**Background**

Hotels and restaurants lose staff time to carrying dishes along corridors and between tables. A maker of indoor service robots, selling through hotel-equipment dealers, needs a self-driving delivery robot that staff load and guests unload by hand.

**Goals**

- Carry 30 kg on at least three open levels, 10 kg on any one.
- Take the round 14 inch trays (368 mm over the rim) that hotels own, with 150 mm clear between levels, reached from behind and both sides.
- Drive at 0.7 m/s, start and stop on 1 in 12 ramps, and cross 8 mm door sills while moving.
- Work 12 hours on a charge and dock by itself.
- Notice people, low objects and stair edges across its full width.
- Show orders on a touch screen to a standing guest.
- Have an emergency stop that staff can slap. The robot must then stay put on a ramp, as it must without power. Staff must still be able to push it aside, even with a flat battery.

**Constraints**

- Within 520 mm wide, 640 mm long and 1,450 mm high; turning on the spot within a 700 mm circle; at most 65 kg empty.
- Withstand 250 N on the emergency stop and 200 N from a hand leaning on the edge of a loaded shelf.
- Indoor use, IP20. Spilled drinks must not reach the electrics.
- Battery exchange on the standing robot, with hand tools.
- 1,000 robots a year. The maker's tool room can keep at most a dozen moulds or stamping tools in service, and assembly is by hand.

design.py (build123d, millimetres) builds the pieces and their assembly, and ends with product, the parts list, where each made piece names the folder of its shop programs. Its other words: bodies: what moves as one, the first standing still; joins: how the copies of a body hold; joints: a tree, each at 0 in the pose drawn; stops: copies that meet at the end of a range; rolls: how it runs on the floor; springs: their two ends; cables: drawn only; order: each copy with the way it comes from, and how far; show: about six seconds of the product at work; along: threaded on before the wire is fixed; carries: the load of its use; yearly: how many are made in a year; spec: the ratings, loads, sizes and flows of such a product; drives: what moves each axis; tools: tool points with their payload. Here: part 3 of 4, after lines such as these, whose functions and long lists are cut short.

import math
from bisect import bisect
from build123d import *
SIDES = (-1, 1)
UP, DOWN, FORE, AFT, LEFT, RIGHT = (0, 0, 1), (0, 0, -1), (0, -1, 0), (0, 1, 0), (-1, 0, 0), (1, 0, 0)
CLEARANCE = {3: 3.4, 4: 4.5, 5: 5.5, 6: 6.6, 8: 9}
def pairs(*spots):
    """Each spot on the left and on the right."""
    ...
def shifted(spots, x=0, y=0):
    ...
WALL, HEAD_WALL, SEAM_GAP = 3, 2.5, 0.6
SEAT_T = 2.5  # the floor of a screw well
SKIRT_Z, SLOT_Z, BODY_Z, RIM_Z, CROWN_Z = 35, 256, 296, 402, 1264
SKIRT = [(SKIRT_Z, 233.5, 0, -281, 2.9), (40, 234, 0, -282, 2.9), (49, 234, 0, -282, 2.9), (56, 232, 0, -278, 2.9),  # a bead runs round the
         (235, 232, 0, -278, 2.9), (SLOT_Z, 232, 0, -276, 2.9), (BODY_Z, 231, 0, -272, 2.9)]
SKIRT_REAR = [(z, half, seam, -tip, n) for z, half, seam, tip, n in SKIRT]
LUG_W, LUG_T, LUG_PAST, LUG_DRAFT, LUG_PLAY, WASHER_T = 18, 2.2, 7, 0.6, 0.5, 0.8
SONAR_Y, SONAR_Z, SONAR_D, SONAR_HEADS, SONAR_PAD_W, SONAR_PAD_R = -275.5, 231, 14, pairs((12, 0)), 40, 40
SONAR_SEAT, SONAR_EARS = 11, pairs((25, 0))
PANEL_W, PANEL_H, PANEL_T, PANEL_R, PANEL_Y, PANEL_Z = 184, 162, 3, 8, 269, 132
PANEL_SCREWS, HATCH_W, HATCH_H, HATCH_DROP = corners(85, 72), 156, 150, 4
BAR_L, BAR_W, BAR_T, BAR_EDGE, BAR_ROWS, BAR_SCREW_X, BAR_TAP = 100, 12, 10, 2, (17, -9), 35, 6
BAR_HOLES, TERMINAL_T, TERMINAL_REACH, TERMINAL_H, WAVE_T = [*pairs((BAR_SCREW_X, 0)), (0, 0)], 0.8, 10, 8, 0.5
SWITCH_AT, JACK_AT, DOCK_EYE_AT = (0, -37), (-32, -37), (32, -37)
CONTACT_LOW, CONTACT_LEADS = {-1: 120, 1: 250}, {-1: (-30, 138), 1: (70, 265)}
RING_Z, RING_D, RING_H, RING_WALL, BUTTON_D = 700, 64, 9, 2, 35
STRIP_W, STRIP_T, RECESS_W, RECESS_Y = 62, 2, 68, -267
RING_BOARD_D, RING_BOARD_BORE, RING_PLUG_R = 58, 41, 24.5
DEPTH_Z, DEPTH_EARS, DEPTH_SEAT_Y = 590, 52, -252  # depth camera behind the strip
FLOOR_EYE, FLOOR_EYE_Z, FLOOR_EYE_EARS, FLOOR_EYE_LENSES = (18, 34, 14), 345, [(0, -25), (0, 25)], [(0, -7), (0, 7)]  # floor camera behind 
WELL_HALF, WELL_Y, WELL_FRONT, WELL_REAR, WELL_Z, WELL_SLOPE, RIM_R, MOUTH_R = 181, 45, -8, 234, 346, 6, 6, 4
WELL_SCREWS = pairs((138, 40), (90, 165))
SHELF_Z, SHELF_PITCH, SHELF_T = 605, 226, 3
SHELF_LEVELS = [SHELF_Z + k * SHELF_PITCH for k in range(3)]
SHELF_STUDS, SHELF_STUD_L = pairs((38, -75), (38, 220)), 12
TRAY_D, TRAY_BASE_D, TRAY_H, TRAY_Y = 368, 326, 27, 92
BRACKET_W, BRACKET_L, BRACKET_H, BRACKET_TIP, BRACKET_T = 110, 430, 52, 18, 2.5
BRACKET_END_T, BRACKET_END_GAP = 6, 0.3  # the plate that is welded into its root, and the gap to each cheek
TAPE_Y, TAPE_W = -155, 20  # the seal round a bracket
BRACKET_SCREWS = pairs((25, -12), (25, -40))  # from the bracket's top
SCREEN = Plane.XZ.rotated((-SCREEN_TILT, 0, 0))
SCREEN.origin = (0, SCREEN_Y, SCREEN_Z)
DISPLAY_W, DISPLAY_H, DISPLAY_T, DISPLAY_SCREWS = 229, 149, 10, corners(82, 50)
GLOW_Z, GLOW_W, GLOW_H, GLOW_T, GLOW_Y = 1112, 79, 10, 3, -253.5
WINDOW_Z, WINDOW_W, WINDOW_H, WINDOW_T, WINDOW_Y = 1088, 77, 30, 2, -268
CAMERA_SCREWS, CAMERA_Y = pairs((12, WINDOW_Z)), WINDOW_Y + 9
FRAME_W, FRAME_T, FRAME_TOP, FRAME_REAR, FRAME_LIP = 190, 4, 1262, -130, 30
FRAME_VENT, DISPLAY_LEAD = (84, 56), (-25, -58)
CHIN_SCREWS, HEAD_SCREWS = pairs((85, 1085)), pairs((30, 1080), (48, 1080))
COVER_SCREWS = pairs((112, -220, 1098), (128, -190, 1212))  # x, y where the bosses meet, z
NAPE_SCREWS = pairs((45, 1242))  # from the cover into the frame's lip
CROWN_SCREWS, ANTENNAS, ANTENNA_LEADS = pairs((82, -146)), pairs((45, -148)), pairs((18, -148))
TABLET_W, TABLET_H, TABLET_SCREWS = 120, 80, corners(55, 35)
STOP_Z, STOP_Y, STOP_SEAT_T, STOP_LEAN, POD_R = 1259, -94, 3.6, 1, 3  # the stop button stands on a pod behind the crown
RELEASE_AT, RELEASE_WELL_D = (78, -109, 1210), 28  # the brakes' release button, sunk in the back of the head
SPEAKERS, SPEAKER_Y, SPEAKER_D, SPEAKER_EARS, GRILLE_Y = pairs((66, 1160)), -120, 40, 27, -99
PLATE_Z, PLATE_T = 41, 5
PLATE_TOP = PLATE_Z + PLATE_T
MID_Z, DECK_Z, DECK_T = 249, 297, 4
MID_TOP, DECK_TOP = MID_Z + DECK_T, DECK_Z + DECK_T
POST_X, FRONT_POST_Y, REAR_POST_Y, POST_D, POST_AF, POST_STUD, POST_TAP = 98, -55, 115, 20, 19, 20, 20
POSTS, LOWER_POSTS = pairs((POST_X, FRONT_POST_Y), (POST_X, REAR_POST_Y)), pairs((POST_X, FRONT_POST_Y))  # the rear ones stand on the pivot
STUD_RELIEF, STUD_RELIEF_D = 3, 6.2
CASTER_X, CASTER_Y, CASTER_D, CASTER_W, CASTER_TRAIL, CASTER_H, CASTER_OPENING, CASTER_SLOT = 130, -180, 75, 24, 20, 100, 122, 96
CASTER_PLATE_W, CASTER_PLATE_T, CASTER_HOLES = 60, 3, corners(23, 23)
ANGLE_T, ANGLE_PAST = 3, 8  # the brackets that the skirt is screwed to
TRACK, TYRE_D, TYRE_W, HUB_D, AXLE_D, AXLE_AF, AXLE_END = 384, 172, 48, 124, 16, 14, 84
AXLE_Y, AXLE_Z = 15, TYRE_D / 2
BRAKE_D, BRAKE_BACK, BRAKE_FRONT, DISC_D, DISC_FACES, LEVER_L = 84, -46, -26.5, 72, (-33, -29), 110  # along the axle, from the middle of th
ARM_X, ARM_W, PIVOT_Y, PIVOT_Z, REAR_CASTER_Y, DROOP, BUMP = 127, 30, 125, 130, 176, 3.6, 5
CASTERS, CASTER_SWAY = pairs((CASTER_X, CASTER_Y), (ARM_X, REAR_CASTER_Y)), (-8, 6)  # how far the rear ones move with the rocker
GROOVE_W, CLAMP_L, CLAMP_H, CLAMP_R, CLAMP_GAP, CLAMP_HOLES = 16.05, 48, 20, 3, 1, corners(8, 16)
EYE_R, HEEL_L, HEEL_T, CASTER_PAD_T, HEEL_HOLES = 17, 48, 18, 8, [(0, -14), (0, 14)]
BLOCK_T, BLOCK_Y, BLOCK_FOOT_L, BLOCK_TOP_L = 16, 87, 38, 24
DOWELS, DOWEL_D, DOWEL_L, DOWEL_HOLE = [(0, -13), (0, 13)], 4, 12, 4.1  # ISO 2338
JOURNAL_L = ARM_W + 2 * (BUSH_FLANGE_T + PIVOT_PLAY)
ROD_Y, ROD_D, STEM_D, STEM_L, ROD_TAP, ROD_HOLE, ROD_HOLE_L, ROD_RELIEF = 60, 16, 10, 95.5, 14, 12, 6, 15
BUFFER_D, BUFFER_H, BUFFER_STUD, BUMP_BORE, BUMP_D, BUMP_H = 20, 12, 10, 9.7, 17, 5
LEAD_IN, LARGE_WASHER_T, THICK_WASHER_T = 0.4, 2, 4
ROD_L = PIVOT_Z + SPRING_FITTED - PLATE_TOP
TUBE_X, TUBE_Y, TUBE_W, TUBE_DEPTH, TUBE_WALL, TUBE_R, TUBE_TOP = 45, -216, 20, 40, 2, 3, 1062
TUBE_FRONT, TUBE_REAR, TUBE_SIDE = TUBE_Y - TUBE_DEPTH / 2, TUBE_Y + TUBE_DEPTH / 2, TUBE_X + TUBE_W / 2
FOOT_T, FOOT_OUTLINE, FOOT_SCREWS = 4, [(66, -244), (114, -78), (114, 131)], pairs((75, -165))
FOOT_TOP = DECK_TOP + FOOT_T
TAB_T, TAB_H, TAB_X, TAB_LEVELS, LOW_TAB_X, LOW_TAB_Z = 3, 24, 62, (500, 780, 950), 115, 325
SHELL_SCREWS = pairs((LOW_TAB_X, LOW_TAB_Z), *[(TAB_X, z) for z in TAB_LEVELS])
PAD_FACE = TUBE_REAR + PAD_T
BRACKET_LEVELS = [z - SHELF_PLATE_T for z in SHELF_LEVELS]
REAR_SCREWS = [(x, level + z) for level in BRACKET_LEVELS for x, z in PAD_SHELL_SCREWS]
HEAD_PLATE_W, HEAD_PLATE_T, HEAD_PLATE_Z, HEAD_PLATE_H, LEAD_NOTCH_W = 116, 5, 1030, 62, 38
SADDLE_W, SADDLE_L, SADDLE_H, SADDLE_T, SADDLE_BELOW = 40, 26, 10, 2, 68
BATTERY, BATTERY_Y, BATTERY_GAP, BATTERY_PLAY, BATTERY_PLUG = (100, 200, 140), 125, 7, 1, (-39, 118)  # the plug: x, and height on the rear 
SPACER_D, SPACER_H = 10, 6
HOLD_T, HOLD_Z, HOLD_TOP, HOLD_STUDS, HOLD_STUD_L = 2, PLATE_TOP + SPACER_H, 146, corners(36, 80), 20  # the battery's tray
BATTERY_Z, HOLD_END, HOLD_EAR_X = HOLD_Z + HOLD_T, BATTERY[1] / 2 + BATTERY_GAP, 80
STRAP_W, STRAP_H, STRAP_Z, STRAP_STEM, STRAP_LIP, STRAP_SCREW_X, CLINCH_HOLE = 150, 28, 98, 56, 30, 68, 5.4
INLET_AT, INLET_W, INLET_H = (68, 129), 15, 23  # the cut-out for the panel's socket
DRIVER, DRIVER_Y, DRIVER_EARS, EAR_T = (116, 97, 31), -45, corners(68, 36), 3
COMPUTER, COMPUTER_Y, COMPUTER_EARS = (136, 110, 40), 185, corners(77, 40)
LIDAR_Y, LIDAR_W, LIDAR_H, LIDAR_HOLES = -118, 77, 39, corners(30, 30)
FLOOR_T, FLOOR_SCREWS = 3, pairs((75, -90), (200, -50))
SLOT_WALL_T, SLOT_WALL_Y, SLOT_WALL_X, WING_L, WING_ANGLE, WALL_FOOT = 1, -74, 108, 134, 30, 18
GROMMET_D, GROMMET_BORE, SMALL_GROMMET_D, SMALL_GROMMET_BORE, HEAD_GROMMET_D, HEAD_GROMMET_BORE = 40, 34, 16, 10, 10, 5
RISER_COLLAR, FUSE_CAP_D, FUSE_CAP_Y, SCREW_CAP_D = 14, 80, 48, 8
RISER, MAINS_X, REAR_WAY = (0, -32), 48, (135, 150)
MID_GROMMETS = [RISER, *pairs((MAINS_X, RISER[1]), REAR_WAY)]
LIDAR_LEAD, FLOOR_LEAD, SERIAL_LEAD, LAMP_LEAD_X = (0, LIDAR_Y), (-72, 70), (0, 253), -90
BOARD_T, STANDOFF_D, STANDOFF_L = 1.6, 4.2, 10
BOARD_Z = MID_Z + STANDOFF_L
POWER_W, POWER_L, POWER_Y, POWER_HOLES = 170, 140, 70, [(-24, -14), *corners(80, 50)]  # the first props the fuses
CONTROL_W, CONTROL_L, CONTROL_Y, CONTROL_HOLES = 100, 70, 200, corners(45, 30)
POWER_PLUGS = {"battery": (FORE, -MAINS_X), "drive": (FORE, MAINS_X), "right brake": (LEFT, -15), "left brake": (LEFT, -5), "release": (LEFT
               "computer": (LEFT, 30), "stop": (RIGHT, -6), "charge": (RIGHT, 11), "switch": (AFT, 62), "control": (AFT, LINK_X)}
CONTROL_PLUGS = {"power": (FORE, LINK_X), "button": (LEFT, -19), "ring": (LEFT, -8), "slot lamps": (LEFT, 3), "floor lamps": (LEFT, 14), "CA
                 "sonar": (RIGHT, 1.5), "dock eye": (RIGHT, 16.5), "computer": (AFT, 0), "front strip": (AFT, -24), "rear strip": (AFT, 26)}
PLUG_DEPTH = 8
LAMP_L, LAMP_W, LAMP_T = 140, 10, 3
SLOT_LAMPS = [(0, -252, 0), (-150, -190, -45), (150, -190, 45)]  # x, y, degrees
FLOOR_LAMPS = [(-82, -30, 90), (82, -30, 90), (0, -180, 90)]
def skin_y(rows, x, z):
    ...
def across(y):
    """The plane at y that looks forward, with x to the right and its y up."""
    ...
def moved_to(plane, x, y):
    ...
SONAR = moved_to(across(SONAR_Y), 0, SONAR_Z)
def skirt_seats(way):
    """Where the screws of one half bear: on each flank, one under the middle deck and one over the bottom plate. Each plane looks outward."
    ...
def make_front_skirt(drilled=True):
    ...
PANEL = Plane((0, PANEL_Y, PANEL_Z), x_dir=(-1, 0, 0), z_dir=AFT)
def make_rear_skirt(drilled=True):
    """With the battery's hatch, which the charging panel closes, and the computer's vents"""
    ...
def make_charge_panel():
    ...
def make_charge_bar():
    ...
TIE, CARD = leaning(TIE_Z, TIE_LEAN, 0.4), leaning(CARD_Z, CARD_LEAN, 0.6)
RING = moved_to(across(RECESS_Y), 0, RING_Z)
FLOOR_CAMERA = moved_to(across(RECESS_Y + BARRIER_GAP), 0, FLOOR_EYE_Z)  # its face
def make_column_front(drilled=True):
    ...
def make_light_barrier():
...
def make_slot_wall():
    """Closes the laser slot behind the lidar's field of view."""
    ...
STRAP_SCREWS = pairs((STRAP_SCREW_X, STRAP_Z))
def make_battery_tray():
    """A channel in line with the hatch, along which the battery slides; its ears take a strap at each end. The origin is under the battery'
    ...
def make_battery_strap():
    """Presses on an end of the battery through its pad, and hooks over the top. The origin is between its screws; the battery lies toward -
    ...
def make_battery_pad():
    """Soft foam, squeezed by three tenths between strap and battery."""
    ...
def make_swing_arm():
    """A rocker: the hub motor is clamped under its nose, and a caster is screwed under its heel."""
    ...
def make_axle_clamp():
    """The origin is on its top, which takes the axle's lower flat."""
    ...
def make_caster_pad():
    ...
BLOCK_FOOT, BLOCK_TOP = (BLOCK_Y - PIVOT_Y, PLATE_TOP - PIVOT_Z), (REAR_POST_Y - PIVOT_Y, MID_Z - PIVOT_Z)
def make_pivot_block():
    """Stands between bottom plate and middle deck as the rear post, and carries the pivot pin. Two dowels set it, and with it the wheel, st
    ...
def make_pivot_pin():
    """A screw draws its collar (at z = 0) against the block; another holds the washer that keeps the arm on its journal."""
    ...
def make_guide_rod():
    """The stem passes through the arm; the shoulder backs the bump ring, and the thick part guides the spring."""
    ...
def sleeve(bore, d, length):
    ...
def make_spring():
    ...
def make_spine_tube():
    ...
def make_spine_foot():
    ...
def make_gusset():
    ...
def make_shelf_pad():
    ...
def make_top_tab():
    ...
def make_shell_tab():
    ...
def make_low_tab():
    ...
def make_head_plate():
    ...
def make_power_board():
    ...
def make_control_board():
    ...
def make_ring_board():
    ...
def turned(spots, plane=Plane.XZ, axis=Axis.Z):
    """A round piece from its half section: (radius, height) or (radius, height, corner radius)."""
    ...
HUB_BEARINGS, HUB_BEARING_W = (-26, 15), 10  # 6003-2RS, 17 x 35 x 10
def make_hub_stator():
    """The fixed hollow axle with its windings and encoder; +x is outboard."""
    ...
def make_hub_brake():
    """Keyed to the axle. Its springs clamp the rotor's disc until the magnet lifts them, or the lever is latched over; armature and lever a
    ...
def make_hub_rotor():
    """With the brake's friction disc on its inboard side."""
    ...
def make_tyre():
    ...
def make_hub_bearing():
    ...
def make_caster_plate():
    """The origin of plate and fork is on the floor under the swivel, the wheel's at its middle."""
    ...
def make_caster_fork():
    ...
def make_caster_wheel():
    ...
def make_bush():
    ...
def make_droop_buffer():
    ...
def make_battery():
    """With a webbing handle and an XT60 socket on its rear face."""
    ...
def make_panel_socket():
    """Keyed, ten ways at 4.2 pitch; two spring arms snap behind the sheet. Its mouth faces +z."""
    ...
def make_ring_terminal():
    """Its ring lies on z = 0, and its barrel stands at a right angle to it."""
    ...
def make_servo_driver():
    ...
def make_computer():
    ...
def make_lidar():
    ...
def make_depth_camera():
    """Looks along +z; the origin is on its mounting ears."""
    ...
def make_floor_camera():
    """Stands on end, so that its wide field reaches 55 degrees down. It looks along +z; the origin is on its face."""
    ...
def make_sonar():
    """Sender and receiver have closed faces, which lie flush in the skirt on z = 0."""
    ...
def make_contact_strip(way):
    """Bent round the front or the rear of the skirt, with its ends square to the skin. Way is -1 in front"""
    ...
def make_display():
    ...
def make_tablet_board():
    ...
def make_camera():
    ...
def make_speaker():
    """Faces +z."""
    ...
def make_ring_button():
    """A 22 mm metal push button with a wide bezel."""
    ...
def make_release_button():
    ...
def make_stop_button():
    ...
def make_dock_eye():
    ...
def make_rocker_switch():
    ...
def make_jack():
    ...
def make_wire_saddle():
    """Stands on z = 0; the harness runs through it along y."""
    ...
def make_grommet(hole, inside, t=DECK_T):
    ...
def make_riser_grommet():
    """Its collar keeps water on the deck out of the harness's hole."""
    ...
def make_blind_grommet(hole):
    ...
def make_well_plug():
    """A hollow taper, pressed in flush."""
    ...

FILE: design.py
# ================================================================ Standard fasteners


HEADS = {"ISO7380": {3: (5.7, 1.65, 2), 4: (7.6, 2.2, 2.5), 5: (9.5, 2.75, 3), 6: (10.5, 3.3, 4), 8: (14, 4.4, 5)},  # across, high, key
         "ISO4762": {4: (7, 4, 3), 5: (8.5, 5, 4), 6: (10, 6, 5), 8: (13, 8, 6)},
         "TAPPING": {2.2: (4.2, 1.8, 1.4), 2.9: (5.5, 2.4, 1.8), 3.5: (6.6, 2.9, 2.2), 4.2: (8, 3.5, 2.6)}}


def make_screw(standard, d, length):
    across_head, high, key = HEADS[standard][d]
    r, big = d / 2, across_head / 2
    head = {"ISO7380": [(big, 0.15 * high), (0.9 * big, 0.4 * high), (0.45 * big, high)], "ISO4762": [(big, 0.9 * high), (0.9 * big, high)],
            "TAPPING": [(big, 0.58 * high), (0.66 * big, high)]}[standard]
    tip = [(0.2 * r, -length), (r, 0.8 * d - length)] if standard == "TAPPING" else [(0.8 * r, -length), (r, 0.2 * r - length)]
    with BuildPart() as screw:
        add(turned([(0, -length), *tip, (r, 0), (big, 0), *head, (0, high)]))
        with BuildSketch(Plane.XY.offset(high)):
            if standard == "TAPPING":
                Rectangle(1.4 * key, 0.2 * d)
                Rectangle(0.2 * d, 1.4 * key)
            else:
                RegularPolygon(key / 2, 6, major_radius=False)
        extrude(amount=-0.55 * high, mode=Mode.SUBTRACT)
    return screw.part


def make_stud(d, length):
    """Self-clinching; its head lies flush in the sheet."""
    return turned([(0, 0), (d / 2, 0), (d / 2, length - 0.5), (d / 2 - 0.45, length), (0, length)])


def make_clinch_nut():
    """M4; its shank goes down into the sheet."""
    return turned([(2, -0.9), (CLINCH_HOLE / 2, -0.9), (CLINCH_HOLE / 2, 0), (3.95, 0), (3.95, 2), (2, 2)])


def make_dowel():
    r = DOWEL_D / 2
    return turned([(0, 0), (r - 0.4, 0), (r, 0.4), (r, DOWEL_L - 0.4), (r - 0.4, DOWEL_L), (0, DOWEL_L)])


def make_washer():
    return sleeve(4.3, 9, WASHER_T)


def make_large_washer():
    return sleeve(8.4, 24, LARGE_WASHER_T)


def make_thick_washer():
    return sleeve(8.4, 23, THICK_WASHER_T)


def make_nut(d, flats, high, collar=0):
    with BuildPart() as nut:
        with BuildSketch():
            RegularPolygon(flats / 2, 6, major_radius=False)
        extrude(amount=high)
        if collar:
            Cylinder(0.46 * flats, high + collar, align=(Align.CENTER, Align.CENTER, Align.MIN))
        Cylinder(d / 2, 4 * high, mode=Mode.SUBTRACT)
    return nut.part


# ================================================================ Assembly

# What each screw holds: standard, size, length. Screws into metal, but for the terminals', carry a dry locking patch, DIN 267-28
SCREWS = {"Bridge screw": ("ISO7380", 6, 12), "Caster screw": ("ISO7380", 6, 10), "Heel screw": ("ISO4762", 6, 25), "Clamp screw": ("ISO4762", 6, 60),
          "Rod screw": ("ISO7380", 6, 16), "Spring screw": ("ISO7380", 8, 12), "Post screw": ("ISO7380", 8, 20), "Spine screw": ("ISO4762", 8, 25),
          "Foot screw": ("ISO4762", 4, 8), "Board screw": ("ISO7380", 3, 6), "Computer screw": ("ISO7380", 4, 8),
          "Lidar screw": ("ISO7380", 3, 10), "Wall screw": ("ISO7380", 4, 6), "Floor screw": ("ISO7380", 3, 8), "Skirt screw": ("ISO7380", 4, 8),
          "Panel screw": ("TAPPING", 3.5, 13), "Bar screw": ("ISO7380", 4, 8), "Shell screw": ("TAPPING", 4.2, 13), "Depth camera screw": ("TAPPING", 2.9, 9.5),
          "Well screw": ("ISO7380", 4, 8), "Back screw": ("ISO7380", 4, 8), "Bracket screw": ("ISO4762", 6, 12),
          "Display screw": ("ISO7380", 3, 8), "Tablet screw": ("ISO7380", 3, 6), "Chin screw": ("TAPPING", 3.5, 13), "Crown screw": ("TAPPING", 3.5, 13),
          "Camera screw": ("TAPPING", 2.2, 6.5), "Speaker screw": ("TAPPING", 2.9, 9.5), "Cover screw": ("TAPPING", 3.5, 13), "Head screw": ("ISO4762", 5, 10),
          "Nape screw": ("ISO7380", 3, 6), "Driver screw": ("ISO7380", 4, 8), "Strap screw": ("ISO7380", 4, 8), "Terminal screw": ("ISO7380", 4, 6),
          "Sonar screw": ("TAPPING", 2.9, 9.5), "Floor camera screw": ("TAPPING", 2.9, 9.5), "Pivot screw": ("ISO7380", 8, 16), "Angle screw": ("ISO7380", 4, 8)}


def facing(at, way):
    return Plane(at, z_dir=way).location


def on_level(spots, z, way=UP):
    return [facing((x, y, z), way) for x, y in spots]


def on_upright(spots, y, way=AFT):
    return [facing((x, y, z), way) for x, z in spots]


def on_plane(plane, spots, z=0, flip=False):
    return [plane.location * Pos(x, y, z) * Rot(180 * flip, 0, 0) for x, y in spots]


def copies(piece, places):
    return [place * piece for place in places]


def screws(name, places):
    return copies(make_screw(*SCREWS[name]), places)


HUBS = [Location((side * TRACK / 2, AXLE_Y, AXLE_Z), 90 - 90 * side) for side in SIDES]
PIVOTS = [(side * ARM_X, PIVOT_Y, PIVOT_Z) for side in SIDES]
PIN_ENDS = [facing((side * x, PIVOT_Y, PIVOT_Z), (side * way, 0, 0)) for side in SIDES for x, way in ((POST_X - BLOCK_T / 2, -1), (ARM_X + JOURNAL_L / 2, 1))]
SKIRT_SEATS = [seat.location for way in SIDES for seat in skirt_seats(way)]
TABLET = SCREEN.offset(-DISPLAY_T - STANDOFF_L)
SPEAKER_PLANES = [Plane((x, SPEAKER_Y, z), x_dir=RIGHT, z_dir=AFT) for x, z in SPEAKERS]
DEPTH_CAMERA = moved_to(across(DEPTH_SEAT_Y), 0, DEPTH_Z)
STRAPS = [Location((0, BATTERY_Y + side * HOLD_END, STRAP_Z), 90 - 90 * side) for side in SIDES]
INLET = Plane((INLET_AT[0], BATTERY_Y + HOLD_END, INLET_AT[1]), x_dir=LEFT, z_dir=AFT)
TERMINALS = on_plane(PANEL, [(0, y) for y in BAR_ROWS], PANEL_T, flip=True)

if __name__ == "__main__":
    assembly = Compound(children=[
        Pos(0, 0, PLATE_Z) * make_bottom_plate(),  # Bottom plate-1
        Pos(0, CASTER_Y, PLATE_TOP) * make_caster_bridge(),  # Caster bridge-1
        *screws("Bridge screw", on_level(BRIDGE_SCREWS, PLATE_Z, DOWN)),  # Bridge screw
        *copies(make_caster_plate(), [Pos(x, y) for x, y in CASTERS]),  # Caster plate
        *copies(make_caster_fork(), [Pos(x, y) for x, y in CASTERS]),  # Caster fork
        *copies(make_caster_wheel(), [Pos(x, y + CASTER_TRAIL, CASTER_D / 2) for x, y in CASTERS]),  # Caster wheel
        *screws("Caster screw", on_level([spot for at in CASTERS for spot in shifted(CASTER_HOLES, *at)], CASTER_H - CASTER_PLATE_T, DOWN)),  # Caster screw
        *copies(make_pivot_block(), [Pos(side * POST_X, PIVOT_Y, PIVOT_Z) for side in SIDES]),  # Pivot block
        *copies(make_dowel(), on_level(BLOCK_DOWELS, PLATE_Z)),  # Block dowel

        *copies(make_pivot_pin(), [facing((side * (POST_X + BLOCK_T / 2), PIVOT_Y, PIVOT_Z), (side, 0, 0)) for side in SIDES]),  # Pivot pin
        *copies(make_thick_washer(), PIN_ENDS),  # Pivot washer
        *screws("Pivot screw", [place * Pos(0, 0, THICK_WASHER_T) for place in PIN_ENDS]),  # Pivot screw
        *copies(make_swing_arm(), [Pos(at) for at in PIVOTS]),  # Swing arm
        *copies(make_bush(), [facing((x + side * ARM_W / 2, y, z), (side, 0, 0)) for x, y, z in PIVOTS for side in SIDES]),  # Bush
        *copies(make_caster_pad(), on_level(CASTERS[2:], CASTER_H)),  # Caster pad
        *screws("Heel screw", on_level([spot for at in CASTERS[2:] for spot in shifted(HEEL_HOLES, *at)], CASTER_H + CASTER_PAD_T + HEEL_T)),  # Heel screw
        *copies(make_hub_stator(), HUBS),  # Hub stator
        *copies(make_hub_bearing(), [hub * Pos(x, 0, 0) for hub in HUBS for x in HUB_BEARINGS]),  # Hub bearing
        *copies(make_hub_brake(), HUBS),  # Hub brake
        *copies(make_hub_rotor(), HUBS),  # Hub rotor
        *copies(make_tyre(), HUBS),  # Tyre
        *copies(make_axle_clamp(), [Pos(side * ARM_X, AXLE_Y, AXLE_Z - CLAMP_GAP / 2) for side in SIDES]),  # Axle clamp
        *screws("Clamp screw", on_level([spot for side in SIDES for spot in shifted(CLAMP_HOLES, side * ARM_X, AXLE_Y)], PIVOT_Z)),  # Clamp screw
        *copies(make_droop_buffer(), on_level(BUFFERS, PLATE_TOP)),  # Droop buffer
        *copies(make_guide_rod(), on_level(RODS, PLATE_TOP)),  # Guide rod
        *copies(sleeve(BUMP_BORE, BUMP_D, BUMP_H), on_level(RODS, PLATE_TOP + STEM_L - BUMP_H)),  # Bump ring
        *screws("Rod screw", on_level(RODS, PLATE_Z, DOWN)),  # Rod screw
        *copies(make_spring(), on_level(RODS, PIVOT_Z)),  # Spring
        *copies(make_large_washer(), on_level(RODS, PLATE_TOP + ROD_L)),  # Spring washer
        *screws("Spring screw", on_level(RODS, PLATE_TOP + ROD_L + LARGE_WASHER_T)),  # Spring screw
        *copies(make_skirt_bracket(), [Pos(0, 0, PLATE_TOP) * place for place in SKIRT_BRACKETS]),  # Skirt bracket
        *copies(make_seam_bracket(), [Pos(0, 0, MID_Z) * place for place in SEAM_BRACKETS]),  # Seam bracket
        *screws("Angle screw", on_level(SKIRT_BRACKET_SCREWS, PLATE_TOP + ANGLE_T) + on_level(SEAM_BRACKET_SCREWS, MID_Z - ANGLE_T, DOWN)),  # Angle screw
        Pos(0, DRIVER_Y, PLATE_TOP) * make_servo_driver(),  # Servo driver-1
        *screws("Driver screw", on_level(DRIVER_SCREWS, PLATE_TOP + EAR_T)),  # Driver screw
        Pos(0, BATTERY_Y, HOLD_Z) * make_battery_tray(),  # Battery tray-1
        *copies(make_stud(4, HOLD_STUD_L), on_level(TRAY_STUDS, BATTERY_Z, DOWN)),  # Tray stud
        *copies(sleeve(CLEARANCE[4], SPACER_D, SPACER_H), on_level(TRAY_STUDS, PLATE_TOP)),  # Tray spacer
        *copies(make_nut(4, 7, 3.2, 1.8), on_level(TRAY_STUDS, PLATE_Z, DOWN)),  # Tray nut
        *copies(make_clinch_nut(), [place for side in SIDES for place in on_upright(STRAP_SCREWS, BATTERY_Y + side * (HOLD_END - HOLD_T), (0, -side, 0))]),  # Strap nut
        INLET.location * make_panel_socket(),  # Panel socket-1
        Pos(0, BATTERY_Y, BATTERY_Z) * make_battery(),  # Battery-1
        *copies(make_battery_strap(), STRAPS),  # Battery strap
        *copies(make_battery_pad(), [strap * Plane.XZ.location for strap in STRAPS]),  # Battery pad
        *screws("Strap screw", [place for side in SIDES for place in on_upright(STRAP_SCREWS, BATTERY_Y + side * (HOLD_END + HOLD_T), (0, side, 0))]),  # Strap screw
        *copies(make_lower_post(), on_level(LOWER_POSTS, PLATE_TOP)),  # Lower post
        *screws("Post screw", on_level(LOWER_POSTS + BLOCKS, PLATE_Z, DOWN)),  # Post screw
        Pos(0, 0, MID_Z) * make_middle_deck(),  # Middle deck-1
        *copies(make_grommet(GROMMET_D, GROMMET_BORE), on_level(MID_GROMMETS, MID_Z)),  # Grommet
        *copies(make_grommet(SMALL_GROMMET_D, SMALL_GROMMET_BORE), on_level([SERIAL_LEAD], MID_Z)),  # Small grommet
        *copies(make_grommet(SMALL_GROMMET_D, SMALL_GROMMET_BORE, PLATE_T), on_level([FLOOR_LEAD], PLATE_Z)),  # Plate grommet
        *copies(sleeve(3, STANDOFF_D, STANDOFF_L), on_level(BOARD_SCREWS, MID_Z)),  # Board standoff
        Pos(0, POWER_Y, BOARD_Z) * make_power_board(),  # Power board-1
        Pos(0, CONTROL_Y, BOARD_Z) * make_control_board(),  # Control board-1
        *screws("Board screw", on_level(BOARD_SCREWS, BOARD_Z + BOARD_T)),  # Board screw
        Pos(0, COMPUTER_Y, MID_Z) * Rot(0, 180, 0) * make_computer(),  # Computer-1
        *screws("Computer screw", on_level(COMPUTER_SCREWS, MID_Z - EAR_T, DOWN)),  # Computer screw
        Pos(0, LIDAR_Y, MID_TOP) * make_lidar(),  # Lidar-1
        *screws("Lidar screw", on_level(LIDAR_SCREWS, MID_Z, DOWN)),  # Lidar screw
        Pos(0, 0, MID_TOP) * make_slot_wall(),  # Slot wall-1
        *screws("Wall screw", on_level(WALL_SCREWS, MID_TOP + SLOT_WALL_T)),  # Wall screw
        Pos(0, 0, MID_TOP) * make_slot_floor(),  # Slot floor-1
        *screws("Floor screw", on_level(FLOOR_SCREWS, MID_TOP + FLOOR_T)),  # Floor screw
        *copies(make_upper_post(), on_level(POSTS, MID_TOP)),  # Upper post
        Pos(0, 0, DECK_Z) * make_upper_deck(),  # Upper deck-1
        Pos(*RISER, DECK_Z) * make_riser_grommet(),  # Riser grommet-1
        Pos(0, FUSE_CAP_Y, DECK_Z) * make_blind_grommet(FUSE_CAP_D),  # Fuse cap-1
        *copies(make_blind_grommet(SCREW_CAP_D), on_level(SCREW_CAPS, DECK_Z)),  # Screw cap
        *copies(plaque(LAMP_L, LAMP_W, LAMP_T, 1), [Location((x, y, DECK_Z - LAMP_T), turn) for x, y, turn in SLOT_LAMPS]),  # Slot lamp
        *copies(plaque(LAMP_L, LAMP_W, LAMP_T, 1), [Location((x, y, PLATE_Z - LAMP_T), turn) for x, y, turn in FLOOR_LAMPS]),  # Floor lamp
        Pos(0, 0, DECK_TOP) * make_spine_foot(),  # Spine foot-1
        *copies(make_spine_tube(), [Pos(side * TUBE_X, TUBE_Y, FOOT_TOP) for side in SIDES]),  # Spine tube
        *copies(make_gusset(), [Pos(x, 0, FOOT_TOP) * Plane.YZ.location for x in (-TUBE_SIDE - FOOT_T, TUBE_SIDE)]),  # Gusset
        *copies(make_shelf_pad(), on_plane(across(PAD_FACE), [(0, z) for z in BRACKET_LEVELS])),  # Shelf pad
        *copies(make_shell_tab(), on_plane(across(TUBE_FRONT), [(0, z) for z in TAB_LEVELS[:-1]])),  # Shell tab
        moved_to(across(TUBE_FRONT), 0, TAB_LEVELS[-1]).location * make_top_tab(),  # Top tab-1
        moved_to(across(TUBE_FRONT), 0, LOW_TAB_Z).location * make_low_tab(),  # Low tab-1
        moved_to(across(TUBE_FRONT), 0, HEAD_PLATE_Z).location * make_head_plate(),  # Head plate-1
        *copies(make_wire_saddle(), on_plane(across(TUBE_REAR), [(0, z - SADDLE_BELOW) for z in BRACKET_LEVELS])),  # Wire saddle
        *screws("Spine screw", on_level(POSTS, FOOT_TOP)),  # Spine screw
        *screws("Foot screw", on_level(FOOT_SCREWS, FOOT_TOP)),  # Foot screw
        Pos() * make_front_skirt(),  # Front skirt-1
        SONAR.location * make_sonar(),  # Sonar-1
        *screws("Sonar screw", on_plane(SONAR, SONAR_EARS, -SONAR_SEAT - 2, True)),  # Sonar screw
        Pos() * make_contact_strip(-1),  # Front strip-1
        Pos() * make_rear_skirt(),  # Rear skirt-1
        Pos() * make_contact_strip(1),  # Rear strip-1
        *copies(make_washer(), SKIRT_SEATS),  # Skirt washer
        *screws("Skirt screw", [place * Pos(0, 0, WASHER_T) for place in SKIRT_SEATS]),  # Skirt screw
        PANEL.location * make_charge_panel(),  # Charge panel-1
        *screws("Panel screw", on_plane(PANEL, PANEL_SCREWS, PANEL_T)),  # Panel screw
        *copies(make_charge_bar(), on_plane(PANEL, [(0, y) for y in BAR_ROWS], PANEL_T)),  # Charge bar
        *screws("Bar screw", on_plane(PANEL, pairs(*[(BAR_SCREW_X, y) for y in BAR_ROWS]), flip=True)),  # Bar screw
        *copies(make_ring_terminal(), TERMINALS),  # Ring terminal
        *copies(sleeve(4.3, 9, WAVE_T), [place * Pos(0, 0, TERMINAL_T) for place in TERMINALS]),  # Terminal washer
        *screws("Terminal screw", [place * Pos(0, 0, TERMINAL_T + WAVE_T) for place in TERMINALS]),  # Terminal screw
        *copies(make_rocker_switch(), on_plane(PANEL, [SWITCH_AT], PANEL_T)),  # Main switch
        *copies(make_jack(), on_plane(PANEL, [JACK_AT], PANEL_T)),  # Charge socket
        *copies(make_nut(12, 18, 6), on_plane(PANEL, [JACK_AT], flip=True)),  # Socket nut
        *copies(make_dock_eye(), on_plane(PANEL, [DOCK_EYE_AT], PANEL_T)),  # Dock eye
        *copies(make_nut(12, 18, 6), on_plane(PANEL, [DOCK_EYE_AT], flip=True)),  # Dock eye nut
        Pos() * make_column_front(),  # Column front-1
        *copies(make_washer(), on_upright(SHELL_SCREWS, TUBE_FRONT)),  # Shell washer
        *screws("Shell screw", on_upright(SHELL_SCREWS, TUBE_FRONT + WASHER_T)),  # Shell screw
        RING.location * make_dark_strip(),  # Dark strip-1
        RING.location * make_ring_board(),  # Ring board-1
        RING.location * make_ring_diffuser(),  # Ring diffuser-1
        RING.offset(RING_WALL).location * make_ring_button(),  # Ring button-1
        *copies(make_nut(22, 25, 4), [facing((0, RECESS_Y + WALL, RING_Z), AFT), *on_plane(STOP, [(0, 0)], -STOP_SEAT_T, True), *on_plane(RELEASE, [(0, 0)], -SEAT_T, True)]),  # Button nut
        DEPTH_CAMERA.location * make_depth_camera(),  # Depth camera-1
        *screws("Depth camera screw", on_plane(DEPTH_CAMERA, [(0, side * DEPTH_EARS) for side in SIDES], -2, True)),  # Depth camera screw
        FLOOR_CAMERA.location * make_floor_camera(),  # Floor camera-1
        FLOOR_CAMERA.location * make_light_barrier(),  # Light barrier-1
        *screws("Floor camera screw", on_plane(FLOOR_CAMERA, FLOOR_EYE_EARS, -FLOOR_EYE[2] - 2, True)),  # Floor camera screw
        TIE.location * make_bow_tie(),  # Bow tie-1
        CARD.location * make_name_card(),  # Name card-1
        Pos() * make_base_top(),  # Base top-1
        *screws("Well screw", on_level(WELL_SCREWS, DECK_TOP + SEAT_T)),  # Well screw
        *copies(make_well_plug(), on_level(WELL_SCREWS, WELL_Z)),  # Well plug
        Pos(0, 0, WELL_Z) * make_well_mat(),  # Well mat-1
        Pos(0, 0, RIM_Z) * make_column_seal(),  # Column seal-1
        Pos() * make_column_rear(),  # Column rear-1
        *copies(make_washer(), on_upright(REAR_SCREWS, PAD_FACE + SEAT_T)),  # Back washer
        *screws("Back screw", on_upright(REAR_SCREWS, PAD_FACE + SEAT_T + WASHER_T)),  # Back screw
        *copies(make_shelf_bracket(), [Pos(0, PAD_FACE, z) for z in BRACKET_LEVELS]),  # Shelf bracket
        *copies(make_bracket_end(), on_plane(across(PAD_FACE + BRACKET_END_T), [(0, z) for z in BRACKET_LEVELS])),  # Bracket end
        *copies(make_bracket_seal(), [Pos(0, TAPE_Y, z) for z in BRACKET_LEVELS]),  # Bracket seal
        *screws("Bracket screw", on_upright([spot for z in BRACKET_LEVELS for spot in shifted(BRACKET_SCREWS, y=z)], PAD_FACE + BRACKET_END_T)),  # Bracket screw
        *copies(make_shelf_plate(), [Pos(0, 0, z) for z in BRACKET_LEVELS]),  # Shelf plate
        *copies(make_stud(5, SHELF_STUD_L), [place for z in SHELF_LEVELS for place in on_level(SHELF_STUDS, z, DOWN)]),  # Shelf stud
        *copies(make_shelf(), [Pos(0, 0, z) for z in SHELF_LEVELS]),  # Shelf
        *copies(make_nut(5, 8, 4.7, 1.5), [place for z in BRACKET_LEVELS for place in on_level(SHELF_STUDS, z - BRACKET_T, DOWN)]),  # Shelf nut
        *copies(make_serving_tray(), [Pos(0, TRAY_Y, z + SHELF_T) for z in SHELF_LEVELS[:2]]),  # Serving tray
        Pos() * make_head_frame(),  # Head frame-1
        *screws("Head screw", on_upright(HEAD_SCREWS, TUBE_FRONT + FRAME_T)),  # Head screw
        SCREEN.location * make_display(),  # Display-1
        SCREEN.location * make_screen_gasket(),  # Screen gasket-1
        *screws("Display screw", on_plane(FRAME_BACK, DISPLAY_SCREWS, flip=True)),  # Display screw
        *copies(sleeve(3, STANDOFF_D, STANDOFF_L), on_plane(SCREEN, TABLET_SCREWS, -DISPLAY_T, True)),  # Tablet standoff
        *copies(make_tablet_board(), on_plane(TABLET, [(0, 0)], flip=True)),  # Tablet board
        *screws("Tablet screw", on_plane(TABLET, TABLET_SCREWS, -BOARD_T, True)),  # Tablet screw
        *copies(plaque(25, 18, 4, 2), [Pos(x, y, FRAME_TOP) for x, y in ANTENNAS]),  # Antenna
        *copies(make_grommet(HEAD_GROMMET_D, HEAD_GROMMET_BORE, FRAME_T), on_level(ANTENNA_LEADS, FRAME_TOP - FRAME_T)),  # Head grommet
        Pos() * make_head_bezel(),  # Head bezel-1
        *screws("Chin screw", on_upright(CHIN_SCREWS, TUBE_FRONT + FRAME_T)),  # Chin screw
        GLOW.location * make_light_bar(),  # Light bar-1
        GLOW.offset(-2).location * plaque(GLOW_W - 13, GLOW_H - 5, 2, 0.5),  # Chin lamp-1
        WINDOW.location * make_camera_window(),  # Camera window-1
        moved_to(across(CAMERA_Y), 0, WINDOW_Z).location * make_camera(),  # Camera-1
        *screws("Camera screw", on_upright(CAMERA_SCREWS, CAMERA_Y + BOARD_T)),  # Camera screw
        Pos() * make_crown(),  # Crown-1
        *screws("Crown screw", on_level(CROWN_SCREWS, FRAME_TOP - FRAME_T, DOWN)),  # Crown screw
        Pos() * make_head_cover(),  # Head cover-1
        *screws("Cover screw", [facing((x, y + SEAT_T, z), AFT) for x, y, z in COVER_SCREWS]),  # Cover screw
        *screws("Nape screw", on_upright(NAPE_SCREWS, FRAME_REAR + SEAT_T)),  # Nape screw
        STOP.location * make_stop_button(),  # Stop button-1
        RELEASE.location * make_release_button(),  # Release button-1
        *copies(make_speaker(), [plane.location for plane in SPEAKER_PLANES]),  # Speaker
        *screws("Speaker screw", [place for plane in SPEAKER_PLANES for place in on_plane(plane, pairs((SPEAKER_EARS, 0)), -2, True)]),  # Speaker screw
    ])


# ================================================================ Wiring


def lead(d, colour, *way, start="frame"):
    """A cable along straight runs between the given points, bent at four diameters or what the runs leave."""
    way = [Vector(p) for p in way]
    runs = [b - a for a, b in zip(way, way[1:])]
    through = [[start, way[0], runs[0].normalized()]]
    for corner, a, b in zip(way[1:], runs, runs[1:]):
        reach = min(4 * d * math.tan(math.radians(a.get_angle(b)) / 2), (corner - through[-1][1]).length, b.length - (0 if b is runs[-1] else b.length / 2))
        for point, run in ((corner - a.normalized() * reach, a), (corner + b.normalized() * reach, b)):
            if (point - through[-1][1]).length > 1 and (point - way[-1]).length > 1:
                through.append(["frame", point, run.normalized()])
    through.append(["frame", way[-1], runs[-1].normalized()])
    return {"d": d, "finish": f"{colour} rubber", "through": [[body, [round(v, 2) for v in p], [round(v, 3) for v in n]] for body, p, n in through]}


def twin(colour, *way):
    """Two cores side by side: plus in colour, and the return in black."""
    return [lead(1.5, shade, *(Vector(p) + Vector(1, 1, 1) * side * 0.55 for p in way)) for shade, side in ((colour, 1), ("black", -1))]


def socket(name, plugs, w, length, y):
    """Where a plug sits in its socket at a board's edge."""
    way, along = plugs[name]
    return (way[0] * (w / 2 - PLUG_DEPTH) if way[0] else along, y + (way[1] * (length / 2 - PLUG_DEPTH) if way[1] else along), PLUG_Z)


def power(name):
    return socket(name, POWER_PLUGS, POWER_W, POWER_L, POWER_Y)


def control(name):
    return socket(name, CONTROL_PLUGS, CONTROL_W, CONTROL_L, CONTROL_Y)


def route(start, *moves):
    """Points from start on; each move, such as ("x", 40, "z", 200), names the coordinates that change."""
    points = [tuple(start)]
    for move in moves:
        new = dict(zip("xyz", points[-1])) | dict(zip(move[::2], move[1::2]))
        points.append((new["x"], new["y"], new["z"]))
    return points


def tablet(x, y, back=BOARD_T + 4.5):
    return tuple(TABLET.from_local_coords((x, y, -back)))


def riser(z):
    """From over the upper deck's collar, forward and down between the gussets, where it drips off, and up between the spine's tubes."""
    return ("z", FOOT_TOP + 28), ("y", TUBE_Y + 3, "z", FOOT_TOP + 10), ("z", z)


def behind_panel(spot, depth):
    return tuple(PANEL.from_local_coords((*spot, -depth)))


def inlet(y, z, x=0):
    return tuple(INLET.from_local_coords((x, y, z)))


def lamp_end(lamp, side, z, past=0):
    x, y, turn = lamp
    return tuple((Location((x, y, z - LAMP_T / 2 - 0.2), turn) * Pos(side * (LAMP_L / 2 + past), 0)).position)


PLUG_Z, DRIVER_TOP, COMPUTER_FRONT, COMPUTER_Z = BOARD_Z + BOARD_T + 4, PLATE_TOP + DRIVER[2], COMPUTER_Y - COMPUTER[1] / 2, MID_Z - 22
WAY_X, WAY_Y, RISER_Y, TABLET_LOW = *REAR_WAY, RISER[1], -TABLET_H / 2
ARMS = ("right", "left")

# Rails
#   25.2 V, 30 A fuse: battery (protection and thermistor inside) > battery lead > power board
#   Drive 25.2 V, 23 A peak: two relays in series on the power board > drive lead > servo driver > a lead with phases and encoder to each hub motor.
#     The first relay charges the driver through 22 ohm; only then the second closes across that resistor
#   Switched 25.2 V, 5 A fuse: main switch > both converters, and both relays' coils and the brake output, through a switch that opens 1 s after the stop button's first contact
#   Brakes 25.2 V, 1 A: a switch of their own on the power board > a brake lead to each hub motor. They lift on 12 W each, and are then held at half the voltage, on 3 W.
#     The release button feeds them from ahead of the main switch, behind the same 5 A fuse, for as long as it is held; a diode keeps that off all else
#   12 V, 3 A: computer; tablet board (with display, camera, speakers, antennas, chin lamp)
#   5 V, 3 A: control board (3.3 V for controller, CAN and inertial unit), and through it ring light, slot lamps, floor lamps, sonar and dock eye
#   Charge 29.4 V, 5 A: the bars and the cord's socket each have a diode of their own, so neither makes the other live > 7.5 A fuse > 30 A fuse > battery
# Signals
#   Control board: CAN and enable to the servo driver (which reads both encoders), serial to the computer, ring button, sonar, dock eye, contact strips
#   Link between the boards: the controller switches the relays and the brakes, and reads the drive rail (which shows a welded contact), the brake output,
#     the battery, the bars and the cord; with the cord in or the release button held it leaves the relays off
#   Interlock, by gates on the control board: the driver is enabled only while stop button and contact strips are free, or for 1 s after, and both relays are called for; the brakes lift only while it is enabled.
#     A reset drops enable and brakes at once, before a relay's contact opens. At a start the brakes hold until the driver is charged, has tried them with its torque, and holds the robot
#   Stop button: each contact starts a timer of 1 s, in which the driver slows the wheels evenly. Then the first drops relays and brakes, and the second the driver's enable;
#     after it is freed they stay off until the ring button is pressed.
#     If the driver reports no slowing within 0.2 s of a stop, the controller drops enable and brakes at once
#   Contact strips: a press acts like the stop button's second contact, and the brakes close with the enable. A resistor at each strip's end shows a broken lead, which acts like a press
#   Computer: USB to lidar, depth camera and floor camera, Ethernet to the tablet board
# Plugs: over both boards, each kind of circuit has a JST series and pin count of its own, so a lead fits only where it does no harm
#   VH: 2 main switch, 3 release button, 4 charge.  XH: 2 lamps, 3 dock eye, 4 stop button, 5 CAN, 6 sonar, 11 link.  PH: 2 ring button, 3 brakes, 4 12 V, 5 serial, 6 contact strips
# The charging panel's leads hang in a loop, and end in one plug in the panel socket, just inside the hatch
# Leads of 3 mm and more with several cores are drawn as one, and their plugs not at all
cables = [
    lead(7, "red", *route((BATTERY_PLUG[0], BATTERY_Y + BATTERY[1] / 2 + 6, BATTERY_Z + BATTERY_PLUG[1]), ("y", 253), ("x", -83), ("y", 65), ("x", -MAINS_X, "y", 10, "z", 208), ("y", RISER_Y),
                          ("z", PLUG_Z), ("y", power("battery")[1]))),
    lead(7, "red", *route(power("drive"), ("y", RISER_Y), ("z", DRIVER_TOP))),
    *[lead(6, "black", *route((side * (TRACK / 2 - AXLE_END), AXLE_Y, AXLE_Z), ("x", side * 87), ("z", DRIVER_TOP + 65), ("x", side * 44, "y", -10), ("z", DRIVER_TOP)), start=f"{name} arm")
      for side, name in zip(SIDES, ARMS)],
    *[lead(4, "black", *route((side * (TRACK / 2 + BRAKE_BACK + 6), AXLE_Y - BRAKE_D / 2, AXLE_Z), ("y", -50), ("z", 150), ("x", side * 135, "y", -20, "z", 180), ("x", side * 75), ("x", x, "y", y, "z", 190),
                              ("z", PLUG_Z + 5), ("x", out, "y", turn), ("y", power(f"{name} brake")[1], "z", PLUG_Z), ("x", power(f"{name} brake")[0])), start=f"{name} arm")
      for side, name, out, turn, x, y in zip(SIDES, ARMS, (-103, -111), (-8, -16), (-57, -48), (-30, -42))],
    lead(3, "yellow", *route(control("CAN"), ("x", WAY_X - 10), ("y", WAY_Y - 6, "z", PLUG_Z + 14), ("z", 200), ("x", 70), ("y", -62), ("x", 44), ("z", DRIVER_TOP))),

    lead(3, "grey", *route(control("sonar"), ("x", WAY_X - 4), ("y", WAY_Y + 2, "z", PLUG_Z + 8), ("z", SONAR_Z), ("x", 150, "y", 110), ("y", -120), ("x", 0, "y", -215), ("y", SONAR_Y + SONAR_SEAT + 10))),
    lead(3, "grey", *route(control("front strip"), ("y", 247), ("x", -140, "y", 222), ("x", -WAY_X - 8, "y", WAY_Y - 1), ("z", SONAR_Z), ("x", -150, "y", 110), ("y", -120),
                           ("x", CONTACT_LEADS[-1][0], "y", -215), ("z", CONTACT_LEADS[-1][1]), ("y", skin_y(SKIRT, *CONTACT_LEADS[-1])))),
    lead(3, "grey", *route(control("rear strip"), ("y", 250), ("x", CONTACT_LEADS[1][0], "z", CONTACT_LEADS[1][1]), ("y", skin_y(SKIRT_REAR, *CONTACT_LEADS[1])))),
    lead(5, "grey", power("control"), control("power")),
    lead(4, "red", *route(power("computer"), ("x", -WAY_X), ("y", WAY_Y - 8), ("z", COMPUTER_Z), ("x", -COMPUTER[0] / 2))),
    lead(3, "grey", *route(control("computer"), ("y", SERIAL_LEAD[1]), ("z", COMPUTER_Z), ("y", COMPUTER_Y + COMPUTER[1] / 2))),
    lead(4, "black", *route((*LIDAR_LEAD, MID_TOP), ("z", COMPUTER_Z - 12), ("x", 18, "y", -60), ("y", COMPUTER_FRONT))),
    # Up the spine
    lead(4, "red", *route(power("head"), ("x", -119), ("y", 30, "z", 278), ("y", RISER_Y + 5), ("x", -10), *riser(1100)), tablet(-12, TABLET_LOW - 25), tablet(-12, TABLET_LOW)),
    lead(5, "blue", *route((0, COMPUTER_FRONT, COMPUTER_Z), ("y", RISER_Y), *riser(1100)), tablet(0, TABLET_LOW - 25), tablet(0, TABLET_LOW)),
    lead(5, "yellow", *route(power("stop"), ("x", 102), ("y", 20, "z", 280), ("y", RISER_Y), ("x", 12), *riser(1080), ("x", 0, "y", -160, "z", 1130), ("y", -155, "z", STOP_Z - 58),
                             ("y", STOP_Y - 1)), tuple(STOP.offset(-34).origin)),
    lead(3, "orange", *route(power("release"), ("x", -127), ("y", 20, "z", 284), ("y", RISER_Y - 4), ("x", -70), ("x", 5, "y", RISER_Y - 10), *riser(1070), ("y", -165, "z", 1120),
                             ("x", RELEASE_AT[0], "y", -155, "z", 1150), ("z", RELEASE_AT[2]), ("y", RELEASE_AT[1] - 30))),
    lead(4, "black", *route((-6, COMPUTER_FRONT, COMPUTER_Z), ("y", RISER_Y), *riser(FLOOR_EYE_Z), ("y", FLOOR_CAMERA.origin.Y + FLOOR_EYE[2] + 2))),
    lead(4, "black", *route((6, COMPUTER_FRONT, COMPUTER_Z), ("y", RISER_Y), *riser(DEPTH_Z), ("y", DEPTH_SEAT_Y + 14))),
    *twin("green", *route(control("ring"), ("x", -84), ("y", 145, "z", 284), ("y", RISER_Y - 8), ("x", -6), *riser(RING_Z - RING_PLUG_R), ("x", 0, "y", -240), ("y", RECESS_Y + 6))),
    *twin("white", *route(control("button"), ("x", -80), ("y", 145, "z", 288), ("y", RISER_Y + 11), ("x", -3), *riser(RING_Z), ("x", 0, "y", -226), ("y", RECESS_Y - RING_WALL + 30))),
    # From the charging panel to its socket: a core from each bar, and leads from cord socket, switch and dock eye
    *[lead(d, colour, *route(behind_panel(spot, depth), ("y", y), ("z", low), ("x", end[0], "y", out), ("z", end[2]), ("y", end[1])))
      for d, colour, spot, depth, y, low, out, end in (
          (3, "red", (-TERMINAL_REACH, BAR_ROWS[0]), TERMINAL_H - PANEL_T, 245, 66, 261, inlet(8, 6, -2)),
          (3, "black", (-TERMINAL_REACH, BAR_ROWS[1]), TERMINAL_H - PANEL_T, 251, 74, 258, inlet(8, 6, 2)),
          (4, "white", JACK_AT, 14, 241, 70, 251, inlet(-8, 6, 2)), (4, "orange", SWITCH_AT, 14.1, 240, 65, 252, inlet(-4, 6, -2)),
          (3, "grey", DOCK_EYE_AT, 17, 240, 60, 256, inlet(2, 6, 0)))],
    # And on to the boards
    lead(6, "white", *route(inlet(-7, -18), ("y", WAY_Y - 4), ("z", 180), ("x", WAY_X + 7), ("z", PLUG_Z), ("y", power("charge")[1]), ("x", power("charge")[0]))),
    lead(4, "orange", *route(inlet(0, -18), ("y", WAY_Y + 11), ("z", 180), ("x", WAY_X - 3), ("z", PLUG_Z), ("x", power("switch")[0]), ("y", power("switch")[1]))),
    lead(3, "grey", *route(inlet(7, -18), ("y", 190), ("z", 180), ("x", 125, "y", 175), ("x", WAY_X + 10, "y", WAY_Y + 6), ("z", PLUG_Z), ("y", control("dock eye")[1]), ("x", control("dock eye")[0]))),
    # Lamps
    *twin("blue", *route(control("slot lamps"), ("x", -115), ("y", 140, "z", 291), ("y", -20), ("x", LAMP_LEAD_X + 12, "y", -30), ("y", -60), ("x", LAMP_LEAD_X, "y", -70), ("y", -110)),
         lamp_end(SLOT_LAMPS[1], -1, DECK_Z, 16), lamp_end(SLOT_LAMPS[1], -1, DECK_Z)),
    *[core for k, side in enumerate(SIDES, 1)
      for core in twin("blue", lamp_end(SLOT_LAMPS[k], -side, DECK_Z), lamp_end(SLOT_LAMPS[k], -side, DECK_Z, 17), lamp_end(SLOT_LAMPS[0], side, DECK_Z))],
    *twin("blue", *route(control("floor lamps"), ("x", -WAY_X), ("y", WAY_Y + 6), ("z", 195), ("x", FLOOR_LEAD[0]), ("y", FLOOR_LEAD[1]), ("z", PLATE_Z - 6)),
         lamp_end(FLOOR_LAMPS[0], 1, PLATE_Z, 12), lamp_end(FLOOR_LAMPS[0], 1, PLATE_Z)),
    *[core for k, side in enumerate(SIDES)
      for core in twin("blue", *route(lamp_end(FLOOR_LAMPS[k], -1, PLATE_Z), ("y", -110), ("x", side * 40), ("x", side * 20, "y", -135), ("x", side * LAMP_W / 2)))],
    # In the head
    lead(3, "white", tablet(DISPLAY_LEAD[0], TABLET_LOW), tablet(*DISPLAY_LEAD), tablet(*DISPLAY_LEAD, -STANDOFF_L)),
    lead(3, "black", tablet(24, TABLET_LOW), tablet(24, -70), *route((6, -222, WINDOW_Z - 5), ("y", CAMERA_Y + BOARD_T))),
    *twin("white", tablet(34, TABLET_LOW), tablet(34, -74), *route((-6, -222, WINDOW_Z - 1), ("y", -240.5), ("z", GLOW_Z), ("y", GLOW_Y + 2))),
    *[core for side, (x, z) in zip(SIDES, SPEAKERS)
      for core in twin("red", tablet(side * 48, 7 + TABLET_LOW), tablet(side * 66, 7 + TABLET_LOW), (x, SPEAKER_Y - 32, z), (x, SPEAKER_Y - 17, z))],
    *[lead(1.2, "black", tablet(x, -TABLET_LOW), tablet(x, 10 - TABLET_LOW), *route((x, y, FRAME_TOP - 18), ("z", FRAME_TOP + 9), ("x", patch), ("z", FRAME_TOP + 4)))
      for (x, y), (patch, _) in zip(ANTENNA_LEADS, ANTENNAS)],
]


# ================================================================ Product


def named(name, *numbers):
    return [f"{name}-{n}" for n in numbers]


def every(name, count):
    return named(name, *range(1, count + 1))


def put(names, way=UP, travel=40):
    return {"put": names if isinstance(names, list) else [names], "from": list(way), "travel": travel}


def group(name, first, *steps):
    return {"group": name, "steps": [{"put": [first]}, *steps]}


def made(name, material, finish, **more):
    return {name: {"folder": name.lower().replace(" ", "_"), "material": material, "finish": finish, **more}}


def bought(name, what, finish, material, grams, **more):
    return {name: {"bought": what, "finish": finish, "material": material, "grams": grams, **more}}


def thread(male, d, pitch, z0, z1, x=0, y=0):
    return {"male": male, "d": d, "pitch": pitch, "from": [x, y, z0], "to": [x, y, z1]}


STEEL, PLATE_STEEL, FREE_CUTTING, ALUMINIUM, SHEET_ALUMINIUM = "mild steel S235", "structural steel S355", "free-cutting steel 11SMnPb30", "aluminium 6061-T6", "aluminium 5052-H32"
WHITE, BLACK, CHARCOAL, FRAME_PAINT = "#f2f2ee plastic", "#121316 plastic", "#22242a plastic", "#2b2d31 paint"
HUB_MOTOR = "brushless servo hub motor 24 V 200 W, 7 Nm, 172 mm tyre, 4096 count encoder, IP65, with a spring-applied brake 6 Nm, 24 V 12 W, and its hand release"
CASTER = "swivel plate castor, 75 mm polyurethane wheel, ball bearings, 50 kg"
LAMP = "blue LED bar 5 V 1 W, self-adhesive"
CONTACT_STRIP = "flexible rubber contact strip 36 x 25, 400 mm long, with an end resistor, self-adhesive"
CASTER_NAMES = ("front right", "front left", "rear right", "rear left")
SCREEN_OUT, SCREEN_IN = tuple(SCREEN.z_dir), tuple(-SCREEN.z_dir)

pieces = {
    **made("Bottom plate", PLATE_STEEL, FRAME_PAINT), **made("Caster bridge", STEEL, "zinc steel"),
    **made("Pivot block", ALUMINIUM, "aluminium", threads=[thread(False, 8, 1.25, BLOCK_TOP[1], BLOCK_TOP[1] - POST_TAP, y=BLOCK_TOP[0])]),
    **made("Swing arm", ALUMINIUM, "aluminium"), **made("Axle clamp", ALUMINIUM, "aluminium"), **made("Guide rod", FREE_CUTTING, "zinc steel"),
    **made("Pivot pin", FREE_CUTTING, "zinc steel"), **made("Caster pad", STEEL, "zinc steel"), **made("Skirt bracket", STEEL, "zinc steel"), **made("Seam bracket", STEEL, "zinc steel"),
    **made("Spring", "spring steel", "blackened steel"), **made("Battery tray", STEEL, "zinc steel"), **made("Battery strap", STEEL, "zinc steel"), **made("Battery pad", "foam", "dark grey plastic"),
    **made("Lower post", FREE_CUTTING, "zinc steel", threads=[thread(False, 8, 1.25, MID_Z - PLATE_TOP, MID_Z - PLATE_TOP - POST_TAP)]),
    **made("Upper post", FREE_CUTTING, "zinc steel", threads=[thread(True, 8, 1.25, -STUD_RELIEF, -POST_STUD)]),
    **made("Middle deck", SHEET_ALUMINIUM, "aluminium"), **made("Upper deck", SHEET_ALUMINIUM, FRAME_PAINT),
    **made("Slot wall", "steel DC01", "#1a1ab4 paint"), **made("Slot floor", "acrylic", "#1410f0 plastic"),
    **made("Spine foot", STEEL, FRAME_PAINT), **made("Spine tube", STEEL, FRAME_PAINT), **made("Gusset", STEEL, FRAME_PAINT), **made("Shelf pad", STEEL, FRAME_PAINT),
    **made("Top tab", STEEL, FRAME_PAINT), **made("Shell tab", STEEL, FRAME_PAINT), **made("Low tab", STEEL, FRAME_PAINT), **made("Head plate", STEEL, FRAME_PAINT),
    **made("Front skirt", "ABS", WHITE), **made("Rear skirt", "ABS", WHITE), **made("Charge panel", "ABS V0", BLACK), **made("Charge bar", "brass C360", "nickel"),
    **made("Column front", "ABS", WHITE), **made("Column rear", "ABS", WHITE), **made("Base top", "ABS", WHITE), **made("Well mat", "silicone", "#d8d8d4 plastic"),
    **made("Dark strip", "acrylic", BLACK), **made("Ring diffuser", "PC", "#b8ffdc plastic"), **made("Bow tie", "acrylic", WHITE), **made("Name card", "acrylic", WHITE),
    **made("Light barrier", "foam", BLACK), **made("Column seal", "foam", "#d8d8d4 plastic"),
    **made("Shelf bracket", STEEL, FRAME_PAINT), **made("Bracket end", STEEL, FRAME_PAINT), **made("Shelf plate", SHEET_ALUMINIUM, "aluminium"), **made("Shelf", "ABS", "#b82c3c plastic"),
    **made("Head frame", STEEL, "zinc steel"), **made("Head bezel", "PC-ABS", CHARCOAL), **made("Head cover", "PC-ABS", CHARCOAL), **made("Crown", "PC-ABS", "#c4c4c0 paint"),
    **made("Screen gasket", "foam", BLACK), **made("Light bar", "acrylic", "white plastic"), **made("Camera window", "acrylic", BLACK),
    **made("Power board", "FR4", "green plastic"), **made("Control board", "FR4", "green plastic"), **made("Ring board", "FR4", "white plastic"),
    **bought("Hub stator", HUB_MOTOR, "steel", "steel", 1350), **bought("Hub bearing", HUB_MOTOR, "steel", "steel", 40), **bought("Hub brake", HUB_MOTOR, "blackened steel", "steel", 550),
    **bought("Hub rotor", HUB_MOTOR, "aluminium", "aluminium", 1000), **bought("Tyre", HUB_MOTOR, "black rubber", "rubber", 570),
    **bought("Caster plate", CASTER, "zinc steel", "steel", 130), **bought("Caster fork", CASTER, "zinc steel", "steel", 135), **bought("Caster wheel", CASTER, "dark grey plastic", "TPU", 115),
    **bought("Bush", "flanged sintered bronze bush 16 x 20 x 16, flange 24 x 2", "bronze", "bronze", 14),
    **bought("Droop buffer", "rubber buffer 20 x 12 on a steel plate with an M6 stud", "black rubber", "rubber NR", 10, threads=[thread(True, 6, 1, 0, -BUFFER_STUD)]),
    **bought("Bump ring", "rubber buffer ring 17 x 5 for a 10 mm rod", "black rubber", "rubber NR", 1),
    **bought("Spring washer", "large washer ISO 7093 8.4 x 24 x 2", "zinc steel", "steel", 6),
    **bought("Pivot washer", "thick tempered washer DIN 6340 8.4 x 23 x 4", "blackened steel", "steel", 11),
    **bought("Tray spacer", "round spacer 4.5 x 10 x 6", "zinc steel", "steel", 3),
    **bought("Battery", "lithium-ion battery pack 25.2 V 26 Ah with protection board, thermistor, handle and XT60 socket", "#1e6fd0 plastic", "ABS", 4300),
    **bought("Servo driver", "two-channel servo driver 24 V, 15 A rated and 30 A peak a channel, CAN, enable input", "black paint", "aluminium", 430),
    **bought("Computer", "fanless navigation computer 12 V 12 W", "dark grey paint", "aluminium", 800),
    **bought("Lidar", "2D laser scanner 5 V 2 W, 20 m", BLACK, "PC", 190, threads=[thread(False, 3, 0.5, 0, 8, x, y) for x, y in LIDAR_HOLES]),
    **bought("Depth camera", "infrared depth camera module 5 V 2 W, USB", "dark grey paint", "aluminium", 75),
    **bought("Floor camera", "time-of-flight depth camera module 5 V 1 W, 110 x 90 degrees, USB", "dark grey paint", "aluminium", 20),
    **bought("Sonar", "ultrasonic ranging module 5 V 0.1 W with two closed white heads, 3 to 300 cm", WHITE, "ABS", 14),
    **bought("Front strip", CONTACT_STRIP, "black rubber", "rubber EPDM", 200), **bought("Rear strip", CONTACT_STRIP, "black rubber", "rubber EPDM", 200),
    **bought("Display", "10.1 inch LCD with touch glass, 12 V 3 W", "#5c6a72 plastic", "glass", 420, threads=[thread(False, 3, 0.5, -DISPLAY_T, 6 - DISPLAY_T, x, y) for x, y in DISPLAY_SCREWS]),
    **bought("Tablet board", "Android display computer module 12 V 4 W with amplifier, Wi-Fi and 4G", "green plastic", "FR4", 110),
    **bought("Camera", "USB camera module 5 V 0.5 W", BLACK, "FR4", 6), **bought("Speaker", "loudspeaker 40 mm, 4 ohm 2 W", "blackened steel", "steel", 35),
    **bought("Antenna", "ceramic patch antenna 25 x 18, self-adhesive", "#d8c8a8 plastic", "ceramic", 7),
    **bought("Slot lamp", LAMP, "#60a0ff plastic", "PC", 8), **bought("Floor lamp", LAMP, "#60a0ff plastic", "PC", 8),
    **bought("Chin lamp", "white LED strip 5 V 0.2 W, self-adhesive", "white plastic", "PC", 1),
    **bought("Ring button", "metal push button 22 mm, 24 V 1 A", "#b4c8c0 paint", "stainless steel", 40, threads=[thread(True, 22, 1, 0, -16)]),
    **bought("Stop button", "emergency stop button 22 mm, latching, two normally closed contacts 24 V 3 A", "red plastic", "PC", 40, threads=[thread(True, 22, 1, 0, -14)]),
    **bought("Release button", "momentary metal push button 22 mm, 24 V 3 A", "steel", "stainless steel", 30, threads=[thread(True, 22, 1, 0, -16)]),
    **bought("Button nut", "panel nut M22 x 1", "nickel", "brass", 5, threads=[thread(False, 22, 1, 0, 4)]),
    **bought("Dock eye", "infrared docking receiver 5 V, M12 barrel", BLACK, "PC", 8, threads=[thread(True, 12, 1, 0, -20)]),
